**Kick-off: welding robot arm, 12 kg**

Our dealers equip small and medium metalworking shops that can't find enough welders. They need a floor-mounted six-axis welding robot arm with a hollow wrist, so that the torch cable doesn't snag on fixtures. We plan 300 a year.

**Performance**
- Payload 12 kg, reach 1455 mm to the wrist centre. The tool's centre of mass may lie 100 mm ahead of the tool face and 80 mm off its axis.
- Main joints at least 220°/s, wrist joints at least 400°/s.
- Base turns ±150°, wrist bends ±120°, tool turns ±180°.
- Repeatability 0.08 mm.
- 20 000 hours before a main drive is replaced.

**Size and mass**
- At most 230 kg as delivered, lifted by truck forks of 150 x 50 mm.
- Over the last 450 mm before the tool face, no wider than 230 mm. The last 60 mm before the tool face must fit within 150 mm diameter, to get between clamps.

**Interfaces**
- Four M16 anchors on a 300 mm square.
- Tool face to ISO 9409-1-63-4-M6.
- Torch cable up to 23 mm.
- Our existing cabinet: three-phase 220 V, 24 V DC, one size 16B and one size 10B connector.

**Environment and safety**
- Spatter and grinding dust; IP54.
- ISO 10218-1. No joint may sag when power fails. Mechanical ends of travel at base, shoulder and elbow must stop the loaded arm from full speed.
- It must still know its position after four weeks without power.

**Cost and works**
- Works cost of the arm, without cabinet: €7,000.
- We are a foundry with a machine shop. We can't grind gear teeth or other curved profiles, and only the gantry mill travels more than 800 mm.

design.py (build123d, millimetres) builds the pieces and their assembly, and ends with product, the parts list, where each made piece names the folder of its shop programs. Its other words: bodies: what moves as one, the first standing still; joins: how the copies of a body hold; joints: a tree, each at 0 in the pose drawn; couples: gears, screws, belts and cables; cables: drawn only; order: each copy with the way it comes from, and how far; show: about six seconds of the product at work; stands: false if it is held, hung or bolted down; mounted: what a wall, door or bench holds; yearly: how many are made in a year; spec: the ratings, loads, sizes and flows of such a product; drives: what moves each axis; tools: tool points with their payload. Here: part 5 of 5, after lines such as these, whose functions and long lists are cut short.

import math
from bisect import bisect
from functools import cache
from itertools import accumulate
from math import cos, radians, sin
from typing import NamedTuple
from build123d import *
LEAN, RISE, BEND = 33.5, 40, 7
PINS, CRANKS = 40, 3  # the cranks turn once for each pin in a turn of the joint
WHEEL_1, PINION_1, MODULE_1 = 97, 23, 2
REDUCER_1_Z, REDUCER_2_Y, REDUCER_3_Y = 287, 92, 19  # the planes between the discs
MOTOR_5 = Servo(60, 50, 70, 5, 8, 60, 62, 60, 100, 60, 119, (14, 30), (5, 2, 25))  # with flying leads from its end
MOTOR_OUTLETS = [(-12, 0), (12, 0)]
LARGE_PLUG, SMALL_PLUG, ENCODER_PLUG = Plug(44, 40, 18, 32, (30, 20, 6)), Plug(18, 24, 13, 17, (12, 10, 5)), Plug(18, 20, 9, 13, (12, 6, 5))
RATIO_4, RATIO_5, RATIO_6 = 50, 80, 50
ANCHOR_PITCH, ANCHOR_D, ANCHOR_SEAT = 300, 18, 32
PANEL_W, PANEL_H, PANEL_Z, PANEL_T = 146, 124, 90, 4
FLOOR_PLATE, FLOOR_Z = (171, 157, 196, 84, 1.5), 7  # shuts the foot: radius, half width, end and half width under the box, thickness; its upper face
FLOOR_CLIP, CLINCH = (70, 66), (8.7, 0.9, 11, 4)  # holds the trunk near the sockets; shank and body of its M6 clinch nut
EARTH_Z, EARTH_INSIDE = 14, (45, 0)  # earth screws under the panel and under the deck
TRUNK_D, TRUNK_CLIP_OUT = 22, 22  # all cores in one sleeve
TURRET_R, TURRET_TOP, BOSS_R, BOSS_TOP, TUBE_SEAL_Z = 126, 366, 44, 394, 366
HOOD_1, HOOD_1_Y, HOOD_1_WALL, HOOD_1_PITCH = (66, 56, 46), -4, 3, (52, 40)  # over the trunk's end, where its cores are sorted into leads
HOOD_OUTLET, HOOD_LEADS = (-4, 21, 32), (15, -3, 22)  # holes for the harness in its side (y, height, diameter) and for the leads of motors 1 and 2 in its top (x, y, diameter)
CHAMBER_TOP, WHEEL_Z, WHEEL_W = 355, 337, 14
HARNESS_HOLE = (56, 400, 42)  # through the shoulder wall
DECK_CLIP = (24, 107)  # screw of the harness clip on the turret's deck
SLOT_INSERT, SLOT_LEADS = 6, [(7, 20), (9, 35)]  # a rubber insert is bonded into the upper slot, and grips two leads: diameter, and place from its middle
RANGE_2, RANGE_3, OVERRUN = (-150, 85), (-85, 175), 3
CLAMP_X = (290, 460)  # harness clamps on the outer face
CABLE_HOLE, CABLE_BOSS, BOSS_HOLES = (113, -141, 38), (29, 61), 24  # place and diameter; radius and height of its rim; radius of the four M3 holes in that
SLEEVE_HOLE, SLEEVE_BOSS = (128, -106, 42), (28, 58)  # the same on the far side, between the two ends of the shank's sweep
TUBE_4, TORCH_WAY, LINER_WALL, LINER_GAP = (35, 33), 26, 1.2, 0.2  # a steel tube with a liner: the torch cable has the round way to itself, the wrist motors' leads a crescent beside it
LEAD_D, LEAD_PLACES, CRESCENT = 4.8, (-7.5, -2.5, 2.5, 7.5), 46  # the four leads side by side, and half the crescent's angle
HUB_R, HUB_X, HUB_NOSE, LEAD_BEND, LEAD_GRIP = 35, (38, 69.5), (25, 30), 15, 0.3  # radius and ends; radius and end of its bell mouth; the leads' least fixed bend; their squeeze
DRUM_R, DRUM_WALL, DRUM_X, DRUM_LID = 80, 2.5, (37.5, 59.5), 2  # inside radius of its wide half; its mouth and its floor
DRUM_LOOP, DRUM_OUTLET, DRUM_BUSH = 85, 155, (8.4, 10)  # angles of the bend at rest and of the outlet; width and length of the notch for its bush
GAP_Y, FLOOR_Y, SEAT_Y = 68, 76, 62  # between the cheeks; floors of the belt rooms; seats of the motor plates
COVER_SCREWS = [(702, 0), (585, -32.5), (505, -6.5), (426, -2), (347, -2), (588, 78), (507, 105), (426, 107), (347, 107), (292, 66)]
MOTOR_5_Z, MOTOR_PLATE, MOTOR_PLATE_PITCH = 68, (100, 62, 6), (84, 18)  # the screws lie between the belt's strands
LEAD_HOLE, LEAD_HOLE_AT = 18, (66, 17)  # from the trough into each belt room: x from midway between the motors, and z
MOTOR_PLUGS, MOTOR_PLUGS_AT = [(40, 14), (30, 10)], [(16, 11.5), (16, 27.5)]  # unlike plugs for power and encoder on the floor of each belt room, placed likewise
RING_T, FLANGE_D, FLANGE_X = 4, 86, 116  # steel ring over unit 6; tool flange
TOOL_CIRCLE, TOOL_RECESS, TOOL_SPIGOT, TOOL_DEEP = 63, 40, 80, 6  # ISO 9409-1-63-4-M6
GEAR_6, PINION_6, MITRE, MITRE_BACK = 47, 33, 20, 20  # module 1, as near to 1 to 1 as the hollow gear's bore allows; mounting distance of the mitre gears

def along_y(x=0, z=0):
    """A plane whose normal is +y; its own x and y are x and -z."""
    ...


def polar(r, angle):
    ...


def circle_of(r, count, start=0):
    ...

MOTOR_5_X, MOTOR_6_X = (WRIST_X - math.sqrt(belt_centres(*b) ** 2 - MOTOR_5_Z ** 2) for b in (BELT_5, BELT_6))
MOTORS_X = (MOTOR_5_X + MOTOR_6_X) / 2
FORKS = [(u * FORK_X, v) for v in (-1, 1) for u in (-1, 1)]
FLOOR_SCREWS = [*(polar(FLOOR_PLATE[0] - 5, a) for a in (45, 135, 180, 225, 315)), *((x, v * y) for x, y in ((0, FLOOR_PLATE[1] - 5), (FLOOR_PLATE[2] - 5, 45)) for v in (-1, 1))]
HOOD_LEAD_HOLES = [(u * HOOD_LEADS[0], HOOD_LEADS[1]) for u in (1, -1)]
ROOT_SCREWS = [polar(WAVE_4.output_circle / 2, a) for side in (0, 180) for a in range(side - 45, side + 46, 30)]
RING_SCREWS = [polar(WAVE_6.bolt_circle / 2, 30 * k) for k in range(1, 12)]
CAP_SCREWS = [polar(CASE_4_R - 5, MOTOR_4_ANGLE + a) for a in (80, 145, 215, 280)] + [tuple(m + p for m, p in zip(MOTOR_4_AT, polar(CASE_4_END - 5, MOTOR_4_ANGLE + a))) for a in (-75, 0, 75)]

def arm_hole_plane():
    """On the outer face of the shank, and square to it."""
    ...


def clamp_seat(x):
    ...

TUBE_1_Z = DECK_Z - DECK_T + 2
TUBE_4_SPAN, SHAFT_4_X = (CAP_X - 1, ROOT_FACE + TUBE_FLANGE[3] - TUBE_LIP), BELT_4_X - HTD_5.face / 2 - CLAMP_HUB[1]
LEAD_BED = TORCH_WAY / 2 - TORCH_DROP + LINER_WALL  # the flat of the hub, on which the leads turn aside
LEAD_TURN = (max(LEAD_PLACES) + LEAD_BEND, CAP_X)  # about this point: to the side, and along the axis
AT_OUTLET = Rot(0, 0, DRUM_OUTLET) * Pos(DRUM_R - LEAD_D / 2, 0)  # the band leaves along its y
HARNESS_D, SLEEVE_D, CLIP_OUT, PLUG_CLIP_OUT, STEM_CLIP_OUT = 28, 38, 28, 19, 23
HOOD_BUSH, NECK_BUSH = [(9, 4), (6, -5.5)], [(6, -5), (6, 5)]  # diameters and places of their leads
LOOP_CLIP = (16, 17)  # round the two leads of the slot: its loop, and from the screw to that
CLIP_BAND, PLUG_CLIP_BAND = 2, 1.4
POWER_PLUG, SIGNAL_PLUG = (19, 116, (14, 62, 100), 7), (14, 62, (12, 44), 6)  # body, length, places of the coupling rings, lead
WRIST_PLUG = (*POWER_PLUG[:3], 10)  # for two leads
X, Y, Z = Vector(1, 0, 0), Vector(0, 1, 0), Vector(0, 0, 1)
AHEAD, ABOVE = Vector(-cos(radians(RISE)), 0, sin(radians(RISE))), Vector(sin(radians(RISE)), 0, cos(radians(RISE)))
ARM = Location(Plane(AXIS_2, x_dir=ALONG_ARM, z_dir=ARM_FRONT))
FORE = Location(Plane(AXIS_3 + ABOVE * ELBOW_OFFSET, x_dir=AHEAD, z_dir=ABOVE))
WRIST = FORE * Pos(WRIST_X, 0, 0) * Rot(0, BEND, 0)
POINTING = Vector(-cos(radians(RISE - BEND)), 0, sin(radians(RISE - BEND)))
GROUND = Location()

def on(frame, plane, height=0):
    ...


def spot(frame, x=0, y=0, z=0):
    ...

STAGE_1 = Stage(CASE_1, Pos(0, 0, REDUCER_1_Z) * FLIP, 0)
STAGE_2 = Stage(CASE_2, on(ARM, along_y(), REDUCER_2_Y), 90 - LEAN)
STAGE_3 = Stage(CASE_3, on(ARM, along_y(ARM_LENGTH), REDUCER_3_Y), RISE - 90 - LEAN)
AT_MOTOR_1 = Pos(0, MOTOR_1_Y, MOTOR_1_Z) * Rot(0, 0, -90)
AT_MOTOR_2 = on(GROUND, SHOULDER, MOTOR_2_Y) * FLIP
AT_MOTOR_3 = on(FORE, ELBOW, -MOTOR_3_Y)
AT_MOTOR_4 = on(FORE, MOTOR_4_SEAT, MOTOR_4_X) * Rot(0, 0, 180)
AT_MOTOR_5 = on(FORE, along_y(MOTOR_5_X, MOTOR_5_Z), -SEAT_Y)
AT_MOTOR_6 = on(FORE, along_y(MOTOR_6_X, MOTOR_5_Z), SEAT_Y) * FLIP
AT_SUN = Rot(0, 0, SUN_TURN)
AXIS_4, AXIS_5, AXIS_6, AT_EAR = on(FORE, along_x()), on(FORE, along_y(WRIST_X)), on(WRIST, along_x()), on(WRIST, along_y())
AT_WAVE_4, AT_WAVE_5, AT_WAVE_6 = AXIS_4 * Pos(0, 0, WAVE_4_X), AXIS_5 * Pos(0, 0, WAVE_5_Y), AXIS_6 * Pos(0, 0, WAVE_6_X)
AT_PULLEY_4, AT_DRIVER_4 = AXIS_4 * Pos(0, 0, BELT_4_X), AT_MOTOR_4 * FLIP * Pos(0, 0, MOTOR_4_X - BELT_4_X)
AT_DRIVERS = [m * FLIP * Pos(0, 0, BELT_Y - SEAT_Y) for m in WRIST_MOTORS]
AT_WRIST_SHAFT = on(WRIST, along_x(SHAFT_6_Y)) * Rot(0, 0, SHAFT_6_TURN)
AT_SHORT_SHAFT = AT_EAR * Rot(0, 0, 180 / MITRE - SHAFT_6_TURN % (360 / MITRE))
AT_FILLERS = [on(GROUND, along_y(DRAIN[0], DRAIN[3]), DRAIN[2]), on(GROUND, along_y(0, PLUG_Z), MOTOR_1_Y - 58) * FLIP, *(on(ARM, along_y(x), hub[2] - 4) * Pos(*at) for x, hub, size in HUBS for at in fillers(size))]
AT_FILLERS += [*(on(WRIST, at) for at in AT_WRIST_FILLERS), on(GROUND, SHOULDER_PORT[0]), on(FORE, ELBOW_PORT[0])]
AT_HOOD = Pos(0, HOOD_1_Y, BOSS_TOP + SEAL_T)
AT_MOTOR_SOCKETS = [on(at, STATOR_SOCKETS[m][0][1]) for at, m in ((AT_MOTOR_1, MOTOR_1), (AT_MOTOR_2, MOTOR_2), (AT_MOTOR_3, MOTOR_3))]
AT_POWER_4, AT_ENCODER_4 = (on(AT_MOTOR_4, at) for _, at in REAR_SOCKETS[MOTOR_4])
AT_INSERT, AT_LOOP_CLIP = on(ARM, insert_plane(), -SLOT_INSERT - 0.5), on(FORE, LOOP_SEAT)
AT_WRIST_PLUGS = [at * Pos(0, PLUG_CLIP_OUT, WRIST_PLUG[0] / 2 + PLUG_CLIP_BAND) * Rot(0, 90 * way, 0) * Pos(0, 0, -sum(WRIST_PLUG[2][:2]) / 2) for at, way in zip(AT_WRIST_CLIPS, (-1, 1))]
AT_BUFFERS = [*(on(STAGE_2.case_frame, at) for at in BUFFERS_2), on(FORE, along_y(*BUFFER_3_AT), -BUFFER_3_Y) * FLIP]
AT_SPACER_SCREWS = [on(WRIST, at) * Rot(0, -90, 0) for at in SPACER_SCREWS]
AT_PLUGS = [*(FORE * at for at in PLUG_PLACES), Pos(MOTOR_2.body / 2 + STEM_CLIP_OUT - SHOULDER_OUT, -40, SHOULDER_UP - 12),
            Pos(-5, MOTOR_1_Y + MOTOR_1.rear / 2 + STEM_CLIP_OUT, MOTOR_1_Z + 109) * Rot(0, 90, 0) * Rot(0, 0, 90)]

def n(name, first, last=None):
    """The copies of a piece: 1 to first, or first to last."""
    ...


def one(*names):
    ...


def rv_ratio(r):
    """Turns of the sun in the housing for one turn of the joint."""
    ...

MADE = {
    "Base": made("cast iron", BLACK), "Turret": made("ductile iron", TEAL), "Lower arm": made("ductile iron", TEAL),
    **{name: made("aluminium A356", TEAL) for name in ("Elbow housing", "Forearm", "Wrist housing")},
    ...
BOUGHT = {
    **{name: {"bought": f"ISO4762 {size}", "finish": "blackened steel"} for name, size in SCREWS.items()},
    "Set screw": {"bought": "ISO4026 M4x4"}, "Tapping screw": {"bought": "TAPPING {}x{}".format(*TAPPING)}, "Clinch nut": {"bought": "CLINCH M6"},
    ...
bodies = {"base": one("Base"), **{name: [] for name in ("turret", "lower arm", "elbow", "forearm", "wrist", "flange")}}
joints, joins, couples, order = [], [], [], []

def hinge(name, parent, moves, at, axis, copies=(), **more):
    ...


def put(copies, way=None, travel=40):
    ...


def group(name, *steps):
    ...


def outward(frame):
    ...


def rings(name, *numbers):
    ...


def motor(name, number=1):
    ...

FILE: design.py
def unit(number):
    return one(*(f"Reducer {number} {part}" for part in ("housing", "output", "input")))


hinge("axis 1", "base", "turret", (0, 0, REDUCER_1_Z), Z, range=[-170, 170])
hinge("axis 2", "turret", "lower arm", STAGE_2.frame.position, Y, range=[end - LEAN for end in RANGE_2])
hinge("axis 3", "lower arm", "elbow", STAGE_3.frame.position, Y, range=[end - RISE + LEAN for end in RANGE_3])
hinge("axis 4", "elbow", "forearm", AT_WAVE_4.position, AHEAD, range=[-190, 190])
hinge("axis 5", "forearm", "wrist", WRIST.position, Y, range=[BEND - 140, BEND + 140])
hinge("axis 6", "wrist", "flange", AT_WAVE_6.position, POINTING, range=[-220, 220])

def reducer(k, stage, output_body, case_body, sun, sun_copy):
    """Bodies, joints and joins of the RV unit of axis k; gives the steps that get it ready on the bench."""
    r, axis, sense = stage.unit, Z if k == 1 else Y, -1 if k == 2 else 1
    (housing, output), planets = one(f"Reducer {k} housing", f"Reducer {k} output"), n(f"Reducer {k} planet", CRANKS)
    bodies[output_body] += [output, *n(f"Link screw {k}", 6), f"Dowel-{k}"]
    bodies[case_body] += [f"Case {k}-1", housing, f"O-ring {k}-1", *n(f"Case screw {k}", r.bolts)]
    joins.append([f"Dowel-{k}", output, "press"])
    joins.append([output, bodies[output_body][0], "glue"])  # liquid gasket on the screwed face, which seals and carries nothing
    for letter, at, planet in zip("abc", stage.planets, planets):
        hinge(f"crank {k}{letter}", output_body, f"crank {k}{letter}", at.position, axis, [planet])
    couples.append({"follows": f"crank {k}b", "drive": f"axis {k}", "ratio": sense * PINS, "between": [planets[1], output if k == 2 else housing], "unit": True})
    couples.append({"follows": sun, "drive": f"crank {k}b", "ratio": -rv_ratio(r) / PINS, "between": [sun_copy, planets[1]], "planet": True})
    for c in (0, 2):
        couples.append({"follows": f"crank {k}{'abc'[c]}", "drive": sun, "ratio": -PINS / rv_ratio(r), "between": [planets[c], sun_copy], "planet": True})
    return [put([housing, output, *planets]), put(f"Dowel-{k}", stage.axis, 20), put(f"O-ring {k}-1", -stage.axis)]


# Axes 1 to 3
hinge("centre gear", "turret", "centre gear", (0, 0, WHEEL_Z), Z, one("Sun shaft", "Sun key", "Centre wheel", "Sun low bearing inner", "Sun top bearing inner"))
for k, parent, at, axis in ((1, "turret", AT_MOTOR_1, Z), (2, "turret", AT_MOTOR_2, Y), (3, "elbow", AT_MOTOR_3, Y)):
    hinge(f"rotor {k}", parent, f"rotor {k}", at.position, axis, one(f"Motor {k} rotor", f"Input gear {k}", f"Gear screw {k}"))
    bodies[parent] += [*motor(f"Motor {k}")[:2], *n(f"Motor screw {k}", 4), f"Motor O-ring-{k}", f"Stator plug-{k}", *n("Stator plug screw", 2 * k - 1, 2 * k)]
bodies["lower arm"] += ["Lower arm-1", "Shank grommet-1", "Slot insert-1", *n("Filler plug", 3, 6), *n("Sealing ring", 3, 6), *n("Harness clip", 2), *n("Clip screw", 2)]
BENCH_1 = reducer(1, STAGE_1, "base", "turret", "centre gear", "Sun shaft-1")
BENCH_2 = reducer(2, STAGE_2, "lower arm", "turret", "rotor 2", "Input gear 2-1")
BENCH_3 = reducer(3, STAGE_3, "lower arm", "elbow", "rotor 3", "Input gear 3-1")
couples.append({"follows": "rotor 1", "drive": "centre gear", "ratio": -WHEEL_1 / PINION_1, "between": one("Input gear 1", "Centre wheel")})
bodies["turret"] += [*one("Turret", "Motor plate 1", "Sun top bearing outer", "Tube seal", "Stop dog", "Plate O-ring", "Trunk grommet", "Harness grommet"), "Filler plug-2", "Sealing ring-2", *n("Dog screw", 4),
                     *one("Sun spring", "Trunk hood", "Hood gasket", "Hood grommet"), *n("Hood lead grommet", 2), *n("Hood screw", 2), "Filler plug-9", "Sealing ring-9",
                     "Harness clip-3", "Clip screw-4", *n("Stop bush", 2), *n("Stop sleeve", 2), *n("Buffer screw 2", 2)]
joins += [[f"Sun {end} bearing inner-1", "Sun shaft-1", "press"] for end in ("low", "top")]  # the outer rings slide in reducer and turret; the spring holds the lower one on its shoulder
joins += [["Centre wheel-1", "Sun shaft-1", "press"], ["Tube seal-1", "Turret-1", "press"], ["Trunk grommet-1", "Turret-1", "press"], ["Harness grommet-1", "Turret-1", "press"], ["Shank grommet-1", "Lower arm-1", "press"], ["Clinch nut-1", "Floor plate-1", "press"]]
joins += [["Slot insert-1", "Lower arm-1", "glue"], *([bush, "Trunk hood-1", "press"] for bush in ("Hood grommet-1", *n("Hood lead grommet", 2)))]
joins += [[screw, "Connector panel-1", "glue"] for screw in n("Standoff screw", 4)]  # sealant under the heads
joins += [["Battery-1", "Battery board-1", "solder"]]  # only the holder is soldered; the cell clips into it
joins += [[f"Fork tube-{k}", f"Fork tab-{k}", "weld"] for k in range(1, 5)]  # MIG fillet welds

# Axes 4 to 6
PLUGS = [["Power plug-1", *n("Power plug ring", 3)], ["Signal plug-1", *n("Signal plug ring", 2)], ["Signal plug-2", *n("Signal plug ring", 3, 4)], ["Signal plug-3", *n("Signal plug ring", 5, 6)]]
bodies["turret"] += [*PLUGS[2], *PLUGS[3], *n("Stem clip", 2, 3)]
bodies["elbow"] += [*one("Elbow housing", "Rear cap", "Cap gasket", "Tube bearing outer", "Reducer 4 housing", "Shaft bearing outer", "Belt 4"), *motor("Motor 4")[:2], *n("Motor screw 4", 4), *n("Reducer screw 4", 12), *n("Cap screw", len(CAP_SCREWS)),
                    *PLUGS[0], *PLUGS[1], *one("Plug clip", "Stem clip", "Sleeve grommet", "Neck grommet", "Loop clip", "Buffer screw 3"), "Clip screw-3", *n("Clip screw", 5, 6), "Stop bush-3", "Stop sleeve-3", "Filler plug-10", "Sealing ring-10",
                    *one("Lead drum", "Drum lid", "Band grommet", "Wrist power plug", "Wrist signal plug", "Power plug 4", "Encoder plug 4"), *n("Wrist plug clip", 2), *n("Cap dowel", 2), *n("Drum screw", 3), *n("Tapping screw", 4, 7),
                    *n("Power plug screw", 2), *n("Encoder plug screw", 2)]
bodies["forearm"] += [*one("Forearm", "Near cover", "Far cover", "Reducer 4 output", "Cable tube 4", "Belt 5", "Belt 6", "Reducer 5 housing", "Cartridge", "Cartridge shim", "Trunnion bearing outer"), *n("Lead grommet", 2), *n("Blind grommet", 2), "Wrist dowel-1", *motor("Wrist motor")[:2], *motor("Wrist motor", 2)[:2],
                      *one("Tube flange", "Tube bearing inner", "Lead hub", "Lead clamp"), *n("Tapping screw", 3), *n("Motor plug", 2), *n("Encoder plug", 2),
                      *n("Root screw", len(ROOT_SCREWS)), *n("Cover gasket", 2), *n("Wrist motor plate", 2), *n("Wrist motor screw", 8), *n("Plate screw", 8), *n("Reducer screw 5", 12), *n("Cartridge screw", 4), *n("Short bearing outer", 2), *n("Cover screw", 2 * len(COVER_SCREWS))]
bodies["wrist"] += [*one("Wrist housing", "Reducer 5 output", "Trunnion bearing inner", "Reducer 6 housing", "Wrist ring", "Centre seal", "Wrist spacer", "Wrist bearing outer", "Pinion bearing outer", "Mitre seal", "Ring O-ring", "Bell mouth"), *n("Bell screw", 2),
                    *n("Ear screw", 6), *n("Ring screw", len(RING_SCREWS)), "Wrist dowel-2", *n("Set screw", 5, 6), *n("Filler plug", 7, 8), *n("Sealing ring", 7, 8)]
bodies["flange"] += [*one("Tool flange", "Centre tube", "Reducer 6 output"), *n("Flange screw", 6), "Wrist dowel-3"]
hinge("input 4", "elbow", "input 4", AT_WAVE_4.position, AHEAD, [*one("Reducer 4 input", "Hollow shaft", "Pulley 4", "Shaft bearing inner", "Clamp screw"), *n("Shaft screw", 6)])
hinge("rotor 4", "elbow", "rotor 4", AT_MOTOR_4.position, AHEAD, one("Motor 4 rotor", "Motor pulley 4", "Set screw"))
hinge("input 5", "forearm", "input 5", AT_WAVE_5.position, Y, [*one("Reducer 5 input", "Pulley 5"), *n("Pulley screw", 6)])
hinge("rotor 5", "forearm", "rotor 5", AT_MOTOR_5.position, Y, ["Wrist motor rotor-1", "Wrist motor pulley-1", "Set screw-2"])
hinge("input 6", "wrist", "input 6", AT_WAVE_6.position, POINTING, [*one("Reducer 6 input", "Hollow gear"), *n("Hollow gear screw", 6)])
hinge("wrist shaft", "wrist", "wrist shaft", spot(AT_WRIST_SHAFT, z=MITRE_BACK), POINTING, [*one("Wrist shaft", "Wrist bearing inner", "Pinion bearing inner"), "Mitre gear-2", "Mitre pin-2"])
# The short shaft lies in axis 5 and runs in the cartridge of the forearm; here its angle is counted from the wrist housing, as the mitre gears see it,
# and the controller adds the turn of axis 5 to motor 6
hinge("short shaft", "wrist", "short shaft", spot(AXIS_5, z=FLOOR_Y), Y, [*one("Short shaft", "Mitre gear", "Mitre pin", "Pulley 6", "Short key"), "Set screw-4", *n("Short bearing inner", 2)])
hinge("rotor 6", "forearm", "rotor 6", AT_MOTOR_6.position, Y, ["Wrist motor rotor-2", "Wrist motor pulley-2", "Set screw-3"])
couples += [
    *({"follows": f"input {k}", "drive": f"axis {k}", "ratio": -ratio, "between": one(f"Reducer {k} input", f"Reducer {k} output"), "unit": True} for k, ratio in ((4, RATIO_4), (5, RATIO_5), (6, RATIO_6))),
    {"follows": "rotor 4", "drive": "input 4", "between": one("Motor pulley 4", "Pulley 4"), "belt": "Belt 4-1"},
    {"follows": "rotor 5", "drive": "input 5", "between": one("Wrist motor pulley", "Pulley 5"), "belt": "Belt 5-1"},
    {"follows": "wrist shaft", "drive": "input 6", "ratio": -GEAR_6 / PINION_6, "between": one("Wrist shaft", "Hollow gear")},
    {"follows": "short shaft", "drive": "wrist shaft", "ratio": 1, "between": n("Mitre gear", 2)},
    {"follows": "rotor 6", "drive": "short shaft", "between": ["Wrist motor pulley-2", "Pulley 6-1"], "belt": "Belt 6-1"},
]
joins += [["Shaft bearing inner-1", "Hollow shaft-1", "press"], ["Shaft bearing outer-1", "Elbow housing-1", "glue"], ["Pulley 4-1", "Hollow shaft-1", "clamp"]]
joins += [["Trunnion bearing inner-1", "Wrist housing-1", "press"], ["Trunnion bearing outer-1", "Cartridge-1", "glue"]]  # these outer rings find their place, in a retaining compound that can be parted
for k in (1, 2):
    joins += [[f"Short bearing inner-{k}", "Short shaft-1", "press"], [f"Short bearing outer-{k}", "Cartridge-1", "glue"]]
    joins.append([f"Mitre pin-{k}", f"Mitre gear-{k}", "press"])
for name in ("Wrist bearing", "Pinion bearing"):
    joins += [[f"{name} inner-1", "Wrist shaft-1", "press"], [f"{name} outer-1", "Wrist housing-1", "glue"]]
joins += [[f"Wrist dowel-{k}", link, "press"] for k, link in enumerate(one("Forearm", "Wrist housing", "Tool flange"), 1)]
joins += [*([copy, "Elbow housing-1", "press"] for copy in (*one("Sleeve grommet", "Neck grommet"), *n("Cap dowel", 2))), *([plug, "Forearm-1", "glue"] for plug in n("Motor plug", 2) + n("Encoder plug", 2))]
joins += [["Plug clip-1", "Power plug-1", "clamp"], ["Stem clip-1", "Signal plug-1", "clamp"], ["Stem clip-1", "Motor 3 brake and encoder-1", "glue"],
          ["Stem clip-2", "Signal plug-2", "clamp"], ["Stem clip-2", "Motor 2 stator-1", "glue"], ["Stem clip-3", "Signal plug-3", "clamp"], ["Stem clip-3", "Motor 1 brake and encoder-1", "glue"],
          ["Wrist plug clip-1", "Wrist signal plug-1", "clamp"], ["Wrist plug clip-2", "Wrist power plug-1", "clamp"]]
joins += [["Centre seal-1", "Wrist housing-1", "press"], ["Mitre seal-1", "Wrist housing-1", "press"], *([bush, "Forearm-1", "press"] for bush in n("Lead grommet", 2) + n("Blind grommet", 2))]
joins += [["Reducer 6 housing-1", "Wrist ring-1", "glue"]]  # liquid gasket on the screwed face, which seals and carries nothing
joins += [["Centre tube-1", "Tool flange-1", "glue"]]  # it is set in retaining compound
joins += [["Cable tube 4-1", "Tube flange-1", "press"], ["Tube bearing outer-1", "Rear cap-1", "glue"], ["Band grommet-1", "Lead drum-1", "press"]]


def motor_with_gear(k, way, *plate):
    return group(f"motor {k}", put(motor(f"Motor {k}")), put(f"Motor O-ring-{k}", way, 70), *plate, put(f"Input gear {k}-1", way), put(f"Gear screw {k}-1", way, 70),
                 *screwed_plug(f"Stator plug-{k}", AT_MOTOR_SOCKETS[k - 1], n("Stator plug screw", 2 * k - 1, 2 * k)))


def wrist_motor(k, way):
    return [group(f"motor {k + 4}", put(motor("Wrist motor", k)), put(f"Wrist motor plate-{k}", way), put(n("Wrist motor screw", 4 * k - 3, 4 * k), -way, 130), put(f"Wrist motor pulley-{k}", way), put(f"Set screw-{k + 1}", outward(AT_DRIVERS[k - 1]), 25)),
            put(f"@motor {k + 4}", way, 170), put(n("Plate screw", 4 * k - 3, 4 * k), way, 50), {"put": [f"Belt {k + 4}-1"], "in_place": "wound"}]


def screwed_plug(copy, at, screw_copies):
    return [put(copy, Plane(at).z_dir, 10), put(screw_copies, Plane(at).z_dir, 30)]


def buffer(k, screw):
    way = Plane(AT_BUFFERS[k - 1]).z_dir
    return [group(f"buffer {k}", put(f"Stop bush-{k}"), put(f"Stop sleeve-{k}", way)), put(f"@buffer {k}", way, 20), put(screw, way, 60)]


def shaft_screw(k, at):
    """It is laid in from the side, at the hollow shaft's neck."""
    return {"put": [f"Shaft screw-{k}"], "path": [list(AHEAD * -13), list((spot(AXIS_4, *at) - spot(AXIS_4)).normalized() * 20)]}


ARM_HOLE_OUT = Plane(on(ARM, arm_hole_plane())).z_dir
# A belt is looped over its motor's pulley and slid on to the open side of the driven one; the motor is then drawn back with a spring balance, and its screws are tightened.
# No strand crosses these screws, so that a straight key reaches them with the belt taut
order = [
    group("sun", put("Sun shaft-1"), put("Sun key-1", outward(AT_SUN), 15), put("Centre wheel-1", Z), put(rings("Sun top bearing", 1), Z), put(rings("Sun low bearing", 1), -Z)),
    group("reducer 1", *BENCH_1, put("@sun", Z)),
    group("turret", put("Turret-1"), put("Tube seal-1", -Z, 70), put("Sun spring-1", -Z, 70), put("@reducer 1", -Z, 70), put("Case 1-1", -Z, 100), put(n("Case screw 1", 8), -Z, 90), put("Stop dog-1", -X), put(n("Dog screw", 4), -X, 50)),
    put("Base-1"), put("@turret", Z, 60), put(n("Link screw 1", 6), -Z, 50), put("Tube O-ring-1", -Z, 20), put("Cable tube 1-1", -Z, 200), put(n("Tube screw", 3), -Z, 20), put("Earth screw-2", -Z, 20),
    put("Trunk grommet-1", Z, 30), put("Harness grommet-1", Y), put("Stop block-1", Z), put(n("Stop screw", 4), Z, 50),
    group("hood", put("Trunk hood-1"), put("Hood grommet-1", X), put(n("Hood lead grommet", 2), Z)), put("Hood gasket-1", Z, 20), put("@hood", Z, 20), put(n("Hood screw", 2), Z, 60),
    motor_with_gear(1, -Z, put("Motor plate 1-1", -Z, 70), put("Plate O-ring-1", -Z, 70)), put("@motor 1", Z, 90), put(n("Motor screw 1", 4), Z, 150),
    group("reducer 2", *BENCH_2), put("@reducer 2", Y, 80), put("Case 2-1", Y, 100), put(n("Case screw 2", 12), Y, 90),
    motor_with_gear(2, Y), put("@motor 2", -Y, 240), put(n("Motor screw 2", 4), -Y, 190),
    *buffer(1, "Buffer screw 2-1"), *buffer(2, "Buffer screw 2-2"), put("Harness clip-3", Z, 20), put("Clip screw-4", Z, 20),
    put("Lower arm-1", Y), put(n("Link screw 2", 6), Y, 60), put("Shank grommet-1", ARM_HOLE_OUT), put("Slot insert-1", Plane(AT_INSERT).z_dir, 20), put(n("Harness clip", 2), Y), put(n("Clip screw", 2), Y),
    group("reducer 3", *BENCH_3), motor_with_gear(3, Y),
    group("drive 4", put(unit(4)), put("Hollow shaft-1", -AHEAD), *(shaft_screw(k, at) for k, at in enumerate(circle_of(1, 6), 1)), put(rings("Shaft bearing", 1), -AHEAD, 50)),
    group("motor 4", put(motor("Motor 4")), put("Motor pulley 4-1", -AHEAD), put("Set screw-1", outward(AT_DRIVER_4), 20),
          *screwed_plug("Power plug 4-1", AT_POWER_4, n("Power plug screw", 2)), *screwed_plug("Encoder plug 4-1", AT_ENCODER_4, n("Encoder plug screw", 2))),
    group("cap", put("Rear cap-1"), put(rings("Tube bearing", 1), AHEAD)),
    group("elbow", put("Elbow housing-1"), put("@reducer 3", Y, 110), put("Case 3-1", Y, 100), put(n("Case screw 3", 12), Y, 100), put("@motor 3", -Y, 130), put(n("Motor screw 3", 4), -Y, 150),
          *buffer(3, "Buffer screw 3-1"), put("Sleeve grommet-1", Y), put("Neck grommet-1", -Y), put("@drive 4", AHEAD, 220), put(n("Reducer screw 4", 12), AHEAD), put("Pulley 4-1", -AHEAD), put("Clamp screw-1", Plane(AT_PULLEY_4).y_dir, 25),
          put("@motor 4", AHEAD, 50), put(n("Motor screw 4", 4), -AHEAD), {"put": ["Belt 4-1"], "in_place": "wound"}, put(n("Cap dowel", 2), -AHEAD, 15), put("Cap gasket-1", -AHEAD), put("@cap", -AHEAD), put(n("Cap screw", len(CAP_SCREWS)), -AHEAD)),
    put("@elbow", -Y), put(n("Link screw 3", 6), Y, 70),
    *(put(copies, way) for name in ("Sealing ring", "Filler plug") for copies, way in ((f"{name}-2", -Y), ([f"{name}-1", *n(name, 3, 6)], Y), (f"{name}-9", Z), (f"{name}-10", -AHEAD))),
    group("tube 4", put("Tube flange-1"), put("Cable tube 4-1", -AHEAD)),
    group("forearm", put("Forearm-1"), put("Wrist dowel-1", -AHEAD, 15), {"put": ["@tube 4"], "path": [list(AHEAD * 15), list(ABOVE * -8), list(AHEAD * 245), list(ABOVE * -140)]}),
    put("@forearm", AHEAD, 240), put(n("Root screw", len(ROOT_SCREWS)), AHEAD, 30),
    put("Lead hub-1", -AHEAD, 250), put("Tapping screw-1", ABOVE, 25), put("Lead clamp-1", -Y), put(n("Tapping screw", 2, 3), -Y, 25),
    put("Lead drum-1", -AHEAD, 60), put(n("Drum screw", 3), -AHEAD), put("Band grommet-1", -AHEAD), put("Drum lid-1", -AHEAD), put(n("Tapping screw", 4, 7), -AHEAD),
    *(put([f"{name}-{k}" for name in ("Lead grommet", "Blind grommet", "Motor plug", "Encoder plug")], way) for k, way in ((1, Y), (2, -Y))),
    group("wrist shaft", put("Wrist shaft-1"), put(rings("Pinion bearing", 1), -POINTING), put("Wrist spacer-1", -POINTING), put(rings("Wrist bearing", 1), -POINTING), put("Mitre gear-2", -POINTING), put("Mitre pin-2", outward(AT_WRIST_SHAFT), 25)),
    group("drive 6", put(unit(6)), put("Hollow gear-1", -POINTING), put(n("Hollow gear screw", 6), -POINTING)),
    group("flange", put("Tool flange-1"), put("Wrist dowel-3", -POINTING, 15), put("Centre tube-1", -POINTING)),
    group("wrist", put("Wrist housing-1"), put("Wrist dowel-2", Y, 15), put("Centre seal-1", POINTING, 70), put("@wrist shaft", POINTING, 100), *(put(f"Set screw-{k}", outward(at), 20) for k, at in enumerate(AT_SPACER_SCREWS, 5)),
          put("Mitre seal-1", -Y, 15), put("Bell mouth-1", -POINTING, 70), put(n("Bell screw", 2), -POINTING, 70), put("@drive 6", POINTING, 70), put("Ring O-ring-1", POINTING), put("Wrist ring-1", POINTING),
          put(n("Ring screw", len(RING_SCREWS)), POINTING), put("@flange", POINTING, 100), put(n("Flange screw", 6), POINTING)),
    put("@wrist", AHEAD, 130), put(unit(5), Y, 70), put(n("Reducer screw 5", 12), Y, 70), put(n("Ear screw", 6), -Y, 130), put(rings("Trunnion bearing", 1), -Y), put("Pulley 5-1", Y), put(n("Pulley screw", 6), Y),
    *({"put": [f"{name}-{k}"], "path": [list(Plane(AT_FILLERS[k - 1]).z_dir * 12), list(ABOVE * 130)]} for k in (7, 8) for name in ("Sealing ring", "Filler plug")),
    group("short shaft", put("Short shaft-1"), put(rings("Short bearing", 1), -Y)),
    group("cartridge", put("Cartridge-1"), put("@short shaft", Y, 50), put(rings("Short bearing", 2), -Y), put("Mitre gear-1", Y), put("Mitre pin-1", outward(AT_SHORT_SHAFT), 40),
          put("Cartridge shim-1", Y), put("Short key-1", outward(AT_SHORT_SHAFT), 10), put("Pulley 6-1", -Y), put("Set screw-4", outward(AT_SHORT_SHAFT), 20)),
    put("@cartridge", -Y, 60), put(n("Cartridge screw", 4), -Y),
    *wrist_motor(1, Y), *wrist_motor(2, -Y),
    put("Cover gasket-1", Y), put("Far cover-1", Y), put(n("Cover screw", 10), Y), put("Cover gasket-2", -Y), put("Near cover-1", -Y), put(n("Cover screw", 11, 20), -Y),
    group("power plug", put(PLUGS[0]), {"put": ["Plug clip-1"], "in_place": "opened"}), put("@power plug", -Y, 120), put("Clip screw-3", -Y, 120), put("Stem clip-1", AHEAD, 12), put(PLUGS[1], AHEAD, 15),
    put("Stem clip-2", X, 12), put(PLUGS[2], X, 15), put("Stem clip-3", Y, 12), put(PLUGS[3], Y, 15), put("Loop clip-1", Plane(AT_LOOP_CLIP).z_dir, 20), put("Clip screw-5", Plane(AT_LOOP_CLIP).z_dir, 20),
    *(step for k, name in enumerate(("Wrist signal plug", "Wrist power plug"), 1) for step in (group(name.lower(), put(f"{name}-1"), {"put": [f"Wrist plug clip-{k}"], "in_place": "opened"}), put(f"@{name.lower()}", Y, 20))), put("Clip screw-6", Y, 30),
    group("board", put("Battery board-1"), put("Battery-1", -X)),
    group("panel", put("Connector panel-1"), put(one("Socket gasket", "Signal socket gasket"), X), put(one("Socket", "Signal socket"), X), put(n("Socket screw", 8), X), put(n("Standoff", 4), -X), put(n("Standoff screw", 4), X), put("@board", -X), put(n("Board screw", 4), -X)),
    put("Panel gasket-1", X), put("@panel", X, 90), put(n("Panel screw", 6), X), put("Earth screw-1", X),
    group("floor", put("Floor plate-1"), put("Clinch nut-1", -Z), put("Trunk clip-1", Z), put("Floor clip screw-1", Z)), put("Floor gasket-1", -Z), put("@floor", -Z, 50), put(n("Floor screw", len(FLOOR_SCREWS)), -Z),
    *(step for k in range(1, 5) for step in (group(f"bracket {k}", put(f"Fork tab-{k}"), put(f"Fork tube-{k}", Z)), put(f"@bracket {k}", Y * FORKS[k - 1][1], 60))),
    put(n("Fork screw", 8), Z, 50),
]
FRAMES = {"base": GROUND, "turret": GROUND, "lower arm": ARM, "elbow": FORE, "forearm": FORE}


def cable(d, finish, *stations):
    """A cable through (body, x, y, z) stations, each in the frame of its link."""
    points = [spot(FRAMES[link], *at) for link, *at in stations]
    legs = [(b - a).normalized() for a, b in zip(points, points[1:])]
    ways = [legs[0], *((a + b).normalized() for a, b in zip(legs, legs[1:])), legs[-1]]
    return {"d": d, "finish": finish, "through": [[s[0], list(p), list(w)] for s, p, w in zip(stations, points, ways)]}


def via(link, *points):
    return [(link, *p) for p in points]


def stations(link, frame, *points):
    """Points of a piece's own frame, as stations on the link that carries it."""
    return via(link, *(tuple(spot(FRAMES[link].inverse() * frame, *p)) for p in points))


def plug_ends(link, at, size, straight=8):
    """Stations at the two ends of a plug pair: the lead to the first half, and the lead from the second."""
    return [stations(link, at, *((0, 0, z) for z in ends)) for ends in ((-straight, 0), (size[1], size[1] + straight))]


def angled_end(link, at):
    return stations(link, at, *((LARGE_PLUG.length / 2 + x, 0, LARGE_PLUG.height / 2) for x in (6, 0)))


def straight_end(at, plug):
    return stations("elbow", at, *((0, 0, plug.height + z) for z in (8, 0)))


POWER_ENDS = plug_ends("elbow", AT_PLUGS[0], POWER_PLUG)
ENCODER_3_ENDS, ENCODER_2_ENDS, ENCODER_1_ENDS = (plug_ends(link, at, SIGNAL_PLUG) for link, at in zip(("elbow", "turret", "turret"), AT_PLUGS[1:]))
WRIST_SIGNAL_ENDS, WRIST_POWER_ENDS = (plug_ends("elbow", at, WRIST_PLUG) for at in AT_WRIST_PLUGS)
LEADS, SLEEVE, EARTH = "black rubber", "#8b8d90 fabric", "#8fb52a plastic"
CLIP_Y = [clamp_seat(x) + HARNESS_D / 2 + CLIP_BAND for x in CLAMP_X]
# Supply, all from the cabinet, which holds the fuses; its two-channel stop circuit removes torque from the six drives and drops the brakes:
#   motor power  3 x 220 V from drives 1 to 6; 7.5, 13, 6 and three times 2.6 A, at peak 22, 34, 15 and 8 A; lower socket, with 40 A contacts for motors 1 to 3
#                and 10 A for the rest; 2.5 mm2 to motor 1, 4 to motor 2, 1.5 to motor 3, 0.5 to the rest
#   brakes       24 V, 3.5 A in all, one output of each drive; lower socket; two cores in each motor's power lead
#   encoders     5 V, 0.2 A each, and a serial pair to each drive; upper socket, one screened lead to each motor
#   backup       3.6 V, 0.3 mA, from the battery board through the upper socket's trunk to the six encoders; the cell lasts a year without power
#   earth        from the lower socket to a screw under the deck, to each motor and so to its casting, and to a clip's screw on the lower arm; an M6 earth point under the panel
# The trunk holds bare ETFE cores in one braided sleeve: 4 of 3.2, 4 of 2.6, 4 of 2, 10 of 1.4, 12 of 1.2 and six screened encoder cores of 4, a bundle of 19 in all.
# Jackets begin inside the hood on the turret, where the cores are sorted into leads. The other sleeves hold loose leads of 9 at most, which bend by themselves
#   motors 1, 2  power and brake to the plug on the stator; encoder to an in-line plug
#   motor 3      power and brake through the arm's slot to the plug on the stator; encoder through the grey sleeve and the neck to an in-line plug
#   motor 4      power and brake through the slot and the long plug to its own plug; encoder through the sleeve and the neck to its own plug
#   motors 5, 6  one power and one signal lead through the sleeve to the two plugs on the barrel; from there four leads through drum and tube to unlike plugs under the covers
TRUNK_AT = (FLOOR_CLIP[0], FLOOR_CLIP[1] + TRUNK_CLIP_OUT, FLOOR_Z + CLIP_BAND + TRUNK_D / 2)
DECK_LOOP = (DECK_CLIP[0] + CLIP_OUT, DECK_CLIP[1], TURRET_TOP + 2 + CLIP_BAND + HARNESS_D / 2)
BREAKOUT = (0, 0, BOSS_TOP + 14)
TIE = Location(Plane((538, 150, 38), x_dir=(0, 1, 0), z_dir=(2, 0, 3)))
SLEEVE_END, SLEEVE_FORK = ("elbow", SLEEVE_HOLE[0], -40, SLEEVE_HOLE[1]), ("elbow", SLEEVE_HOLE[0], -80, SLEEVE_HOLE[1])
TO_DRUM = {(0, -1): [(68, -97, -16), (58, -84, 5)], (0, 1): [(67, -100, -10), (54, -85, 13)],  # from the plugs on the barrel, by kind of lead and side of its motor
           (1, -1): [(59, -105, 3), (58, -100, -33), (58, -74, -31)], (1, 1): [(65, -108, 16), (63, -126, -20), (63, -99, -33)]}


def through_clip(at, axis, half=10):
    return [tuple(Vector(at) + axis * (way * half)) for way in (-1, 1)]


def from_hood(hole, lead):
    x, y = HOOD_LEAD_HOLES[hole][0], HOOD_LEAD_HOLES[hole][1] + HOOD_BUSH[lead][1]
    return [("turret", *BREAKOUT), *stations("turret", AT_HOOD, (x, y, HOOD_1[2] - 10), (x, y, HOOD_1[2] + 2))]


def through_neck(lead):
    return stations("elbow", on(FORE, along_y(*CABLE_HOLE[:2]), CABLE_BOSS[1]), *((0, NECK_BUSH[lead][1], z) for z in (-12, 2)))


def through_slot(lead):
    return stations("lower arm", AT_INSERT, *((SLOT_LEADS[lead][1], 0, z) for z in (0, SLOT_INSERT)))


def through_loop_clip(lead):
    d, out = LOOP_CLIP
    return stations("elbow", AT_LOOP_CLIP, *((x, out + (d - SLOT_LEADS[lead][0]) * (0.5 - lead), d / 2 + CLIP_BAND) for x in (-8, 8)))


def band(place):
    """A lead from the drum's outlet along its wall, through the rolling bend, round the hub and over its flat into the crescent."""
    side, front = LEAD_TURN
    x, inner, outer, bed = front - side - place, HUB_R + LEAD_D / 2, DRUM_R - LEAD_D / 2, LEAD_BED + LEAD_D / 2
    bend, edge = Vector(*polar((inner + outer) / 2, DRUM_LOOP)), Vector(bed - LEAD_BEND, -side)
    wall = [tuple(spot(AT_OUTLET, y=y))[:2] for y in (DRUM_BUSH[1] + 2, 0)] + [polar(outer, a) for a in range(DRUM_OUTLET - 14, DRUM_LOOP, -14)]
    rolling = [tuple(bend + Vector(*polar((outer - inner) / 2, DRUM_LOOP - a)))[:2] for a in range(0, 180, 30)]
    hub = [polar(inner, a) for a in range(DRUM_LOOP, 270, 20)] + [tuple(edge + Vector(*polar(LEAD_BEND, a)))[:2] for a in (-60, -30)]
    flat = [(front - (side + place) * cos(radians(a)), bed, (side + place) * sin(radians(a)) - side) for a in (0, 25, 50, 75)]
    tube = [(at, math.sqrt(((TUBE_4[1] - LEAD_D) / 2) ** 2 - place ** 2), place) for at in (front + 2, front + 12, TUBE_4_SPAN[1] - 10, TUBE_4_SPAN[1] + 2)]
    return via("elbow", *((x, *p) for p in wall + rolling)) + via("forearm", *((x, *p) for p in hub), *flat, *tube)


def wrist_leads(place, side, kind):
    """The power (0) or encoder (1) lead of the motor whose end looks into the far (1) or the near (-1) belt room: from the plug on the barrel to the one in that room, and on to the motor."""
    (hole, high), (middle, row), (long, thick), floor = LEAD_HOLE_AT, MOTOR_PLUGS_AT[kind], MOTOR_PLUGS[kind], SEAT_Y + 2
    high, end, half, level = high + math.copysign(3, row - high), (MOTOR_6_X - MOTOR_5_X) / 2 + MOTOR_OUTLETS[kind][0], long / 2, floor + thick / 2 + 1

    def room(*points):
        return via("forearm", *((MOTORS_X + side * u, -side * v, w) for u, v, w in points))

    plug = [(link, u, v, w + side * LEAD_D / 2) for link, u, v, w in (WRIST_POWER_ENDS, WRIST_SIGNAL_ENDS)[kind][1]]
    trough = via("forearm", (322, 14, place + 9 - 2 * kind), (345, 6, high + 6), (385, -20, high + 4), (430, -28, high)) if side > 0 else via("forearm", (314, 18, place + 0.3 * (high - place)))
    return [cable(LEAD_D, LEADS, *plug, *via("elbow", *TO_DRUM[kind, side]), *band(place), *trough, *room((hole - 5 * side, 36, high), (hole, 52, high), (hole, floor + 2, high), (hole - 8, floor + 15, high), (middle + half + 10, level + 4, row), (middle + half, level, row))),
            cable(LEAD_D, LEADS, *room((middle - half, level, row), (middle - half - 10, level, row), (end + 5, floor + 10, row + 16), (end, floor + 11, MOTOR_5_Z - 14), (end, floor + 4, MOTOR_5_Z - 2), (end, MOTOR_5.length - SEAT_Y + 3, MOTOR_5_Z)))]

cables = [
    cable(16, LEADS, *via("base", (185, 0, PANEL_Z - 29), (160, -6, 58), (128, -38, 50), (92, -24, 46), (92, 14, 38), (122, 46, 28), (112, 80, 21), through_clip(TRUNK_AT, -X)[0])),  # power, with slack to draw the panel out
    cable(12, LEADS, *via("base", (185, 0, PANEL_Z + 33), (165, 4, 128), (135, 14, 128), (104, 30, 112), (98, 48, 82), (120, 60, 54), (112, 82, 28), through_clip(TRUNK_AT, -X)[0])),  # signal, likewise
    cable(TRUNK_D, LEADS, *via("base", *through_clip(TRUNK_AT, -X), (15, 104, 20), (-52, 116, 20), (-118, 64, 20), (-134, -12, 20), (-96, -94, 20), (-10, -122, 20), (70, -96, 28), (64, -44, 70), (24, -10, 110), (4, 0, 160), (0, 0, 205), (0, 0, 225)),
          *via("turret", (0, 0, 378), (0, 0, BOSS_TOP + 2), BREAKOUT)),  # the trunk lies free for 0.95 m between clip and grommet, so that it twists by 180 degrees a metre
    cable(4, LEADS, *via("base", (151.6, 0, 114), (134, 0, 114), (120, -12, 120), (134, -24, 130), (160, -22, 130), (185, -16, 126))),  # battery to the backup pins of the upper socket
    cable(4, EARTH, *via("base", (185, 24, 58), (140, 26, 62), (70, 24, 72), (34, 26, 120), (42, 14, 185), (*EARTH_INSIDE, TUBE_1_Z - 6))),
    cable(3, EARTH, *via("lower arm", (395, 170, -29), (420, 158, -12), (440, clamp_seat(CLAMP_X[1]) + 8, -2), (CLAMP_X[1] - 5, clamp_seat(CLAMP_X[1]) + 4, 0))),
    cable(9, LEADS, *from_hood(0, 0), *via("turret", (18, -6, 466), (59, -35, 500), (71, -85, 510), (71, -107, 504)), *angled_end("turret", AT_MOTOR_SOCKETS[0])),  # motor 1, power and brake
    cable(6, LEADS, *from_hood(0, 1), *via("turret", (6, -23, 468), (-46, -51, 466), (-52, -55, 491)), *ENCODER_1_ENDS[0]),  # motor 1, encoder
    cable(6, LEADS, *ENCODER_1_ENDS[1], *via("turret", (85, -49, 512), (83, -109, 523), (62, -120, 533), (53, -120, 533))),
    cable(9, LEADS, *from_hood(1, 0), *via("turret", (-22, 2, 490), (-58, 14, 536), (-104, 20, 550), (-131, 10, 548)), *angled_end("turret", AT_MOTOR_SOCKETS[1])),  # motor 2, power and brake
    cable(6, LEADS, *from_hood(1, 1), *via("turret", (-21, -10, 458), (-35, -6, 463), (-49, -3, 456), (-54, -6, 440), (-55, -21, 431), (-55, -36, 440)), *ENCODER_2_ENDS[0]),  # motor 2, encoder
    cable(6, LEADS, *ENCODER_2_ENDS[1], *via("turret", (-62, -58, 566), (-88, -92, 574), (-120, -120, 564), (-138, -130, 544), (-140, -131, 527))),
    cable(26, SLEEVE, ("turret", *BREAKOUT), *stations("turret", AT_HOOD, *((HOOD_1[0] / 2 + x, *HOOD_OUTLET[:2]) for x in (-10, 2))), *via("turret", (52, 2, 412), (HARNESS_HOLE[0] + 2, 20, HARNESS_HOLE[1] + 4), (HARNESS_HOLE[0], 40, HARNESS_HOLE[1]),
          (HARNESS_HOLE[0], 66, HARNESS_HOLE[1]), *through_clip(DECK_LOOP, Y, 8), (46, 140, 368), (22, 178, 350), (-30, 214, 348), (-110, 228, 368), (-178, 224, 428)),
          *via("lower arm", (20, 220, 34), (110, 212, 4), (200, 196, -20), (CLAMP_X[0] - 12, CLIP_Y[0], -CLIP_OUT), (CLAMP_X[0] + 12, CLIP_Y[0], -CLIP_OUT),
               (375, 174, -30), (CLAMP_X[1] - 12, CLIP_Y[1], -CLIP_OUT), (CLAMP_X[1] + 12, CLIP_Y[1], -CLIP_OUT), (CLAMP_X[1] + 28, CLIP_Y[1], 8 - CLIP_OUT))),  # harness, under the arm's sweep, round axis 2 as slack for its whole range, and up the lower arm
    cable(SLEEVE_D, SLEEVE, *via("lower arm", (CLAMP_X[1] + 28, CLIP_Y[1], 8 - CLIP_OUT), (515, 154, 8), (552, 148, 58), (592, 142, 112), (640, 128, 146)), *via("elbow", (140, -130, -130), (130, -100, -109), (SLEEVE_HOLE[0], -72, SLEEVE_HOLE[1]))),  # sleeved loop round the elbow
    cable(3, LEADS, *via("lower arm", *(tuple(spot(TIE, *polar(SLEEVE_D / 2 + 1.5, 45 * k))) for k in range(9)), tuple(spot(TIE, SLEEVE_D / 2 + 4, 16)))),  # its cable tie
    cable(SLEEVE_D - 4, SLEEVE, ("elbow", SLEEVE_HOLE[0], -72, SLEEVE_HOLE[1]), SLEEVE_END),
    # The slot's two leads are gripped at both ends, in the insert and in the clip at the middle of the shank's sweep: 310 hang free, and either end of the range takes 290
    cable(7, LEADS, *via("lower arm", (348, 176, -32), (368, 165, -28), (385, 146, -21), (396, 130, -24), (410, 122, -26), (445, 111, -18)), *through_slot(0), ("lower arm", 464, 57, -11),
          *via("elbow", (-38, -48, -317), (-98, -94, -281), (-113, -89, -260), (-113, -64, -244)), *through_loop_clip(0), *via("elbow", (-71, 37, -265), (-43, 47, -263), (24, 40, -290), (58, 69, -299)), *POWER_ENDS[1][::-1]),  # motor 4, power and brake
    cable(7, LEADS, *POWER_ENDS[0][::-1], *via("elbow", (101, 102, -108), (114, 109, -90), (157, 153, -65)), *straight_end(AT_POWER_4, SMALL_PLUG)),
    cable(9, LEADS, *via("lower arm", (345, 176, -28), (367, 168, -15), (385, 146, -12.5), (393, 135, -15), (411, 125, -16), (454, 114, -12)), *through_slot(1), ("lower arm", 484, 52, -6),
          *via("elbow", (-32, -45, -299), (-97, -88, -267), (-112, -81, -242), (-111, -54, -229)), *through_loop_clip(1), *via("elbow", (-81, 54, -242), (-67, 99, -221), (-35, 121, -242)), *angled_end("elbow", AT_MOTOR_SOCKETS[2])),  # motor 3, power and brake
    cable(6, LEADS, SLEEVE_END, *via("elbow", (122, -10, -118), (114, 25, -142)), *through_neck(1), *via("elbow", (106, 73, -148), (75, 81, -158)), *ENCODER_3_ENDS[0]),  # motor 3, encoder
    cable(6, LEADS, *ENCODER_3_ENDS[1], *via("elbow", (48, 196, -172), (4, 194, -222), (-28, 183, -274), (-22, 161, -287), (-5, 146, -272), (0, 152, -243))),
    cable(6, LEADS, SLEEVE_END, *via("elbow", (126, -10, -112), (116, 25, -132)), *through_neck(0), *via("elbow", (125, 91, -120), (152, 117, -96), (212, 157, -62)), *straight_end(AT_ENCODER_4, ENCODER_PLUG)),  # motor 4, encoder
    cable(9, LEADS, SLEEVE_FORK, *via("elbow", (173, -99, -77), (226, -107, -49), (239, -104, -6)), *WRIST_SIGNAL_ENDS[0]),  # encoders of motors 5 and 6
    cable(9, LEADS, SLEEVE_FORK, *via("elbow", (166, -116, -76), (218, -138, -62), (238, -120, -34)), *WRIST_POWER_ENDS[0]),  # power and brakes of motors 5 and 6
    *(lead for place, (kind, side) in zip(LEAD_PLACES, TO_DRUM) for lead in wrist_leads(place, side, kind)),
]
product = {
    "name": "Six-axis hollow-wrist welding robot, 12 kg, 1455 mm",
    "yearly": 300,
    "pieces": {**{name: {"folder": name.lower().replace(" ", "_"), **piece} for name, piece in MADE.items()}, **BOUGHT},
    "bodies": bodies, "joins": joins, "joints": joints, "couples": couples, "order": order, "cables": cables,
    "drives": [
        {"joint": "axis 1", "by": one("Motor 1 stator", "Motor 1 rotor"), "rated": 500, "peak": 1250, "speed": 220, "brake": True},  # limited in the drive, for the stop's sake
        {"joint": "axis 2", "by": one("Motor 2 stator", "Motor 2 rotor"), "rated": 800, "peak": 1500, "speed": 255, "brake": True},
        {"joint": "axis 3", "by": one("Motor 3 stator", "Motor 3 rotor"), "rated": 300, "peak": 600, "speed": 270, "brake": True},
        {"joint": "axis 4", "by": one("Motor 4 stator", "Motor 4 rotor"), "rated": 65, "peak": 190, "speed": 450, "brake": True},
        {"joint": "axis 5", "by": one("Wrist motor stator", "Wrist motor rotor"), "rated": 34, "peak": 74, "speed": 450, "brake": True},
        {"joint": "axis 6", "by": ["Wrist motor stator-2", "Wrist motor rotor-2"], "rated": 21, "peak": 63, "speed": 670, "brake": True, "with": "axis 5"},
    ],
    "tools": [{"on": "Tool flange-1", "at": list(spot(AXIS_6, z=FLANGE_X)), "payload_kg": 12}],
    "stands": False, "mounted": ["Base-1"],
    "show": [
        {"move": {"axis 1": -35, "axis 2": -60, "axis 3": -20, "axis 4": 25, "axis 5": -45, "axis 6": -120}, "seconds": 1.6},
        {"move": {"axis 1": 0, "axis 2": -48, "axis 3": -36, "axis 4": 0, "axis 5": -42, "axis 6": 0}, "seconds": 1.3, "steady": True},
        {"move": {"axis 1": 35, "axis 2": -60, "axis 3": -20, "axis 4": -25, "axis 5": -45, "axis 6": 120}, "seconds": 1.3, "steady": True},
        {"move": {"axis 1": 80, "axis 2": -25, "axis 3": -10, "axis 4": -110, "axis 5": 70, "axis 6": 200}, "seconds": 1.2},
        {"move": {f"axis {k}": 0 for k in range(1, 7)}, "seconds": 1.4},
    ],
    "spec": {"grams": 195000 + 12000, "volts": 220, "ip": 54,
             "mates": [["Tool flange-1", f"PCD {TOOL_CIRCLE}"], ["Base-1", f"holes {ANCHOR_PITCH}"]],
             "loads": [{"on": "Tool flange-1", "newtons": 3 * 12 * 9.81, "way": [0, 0, -1]}]},  # the payload at 3 g
}
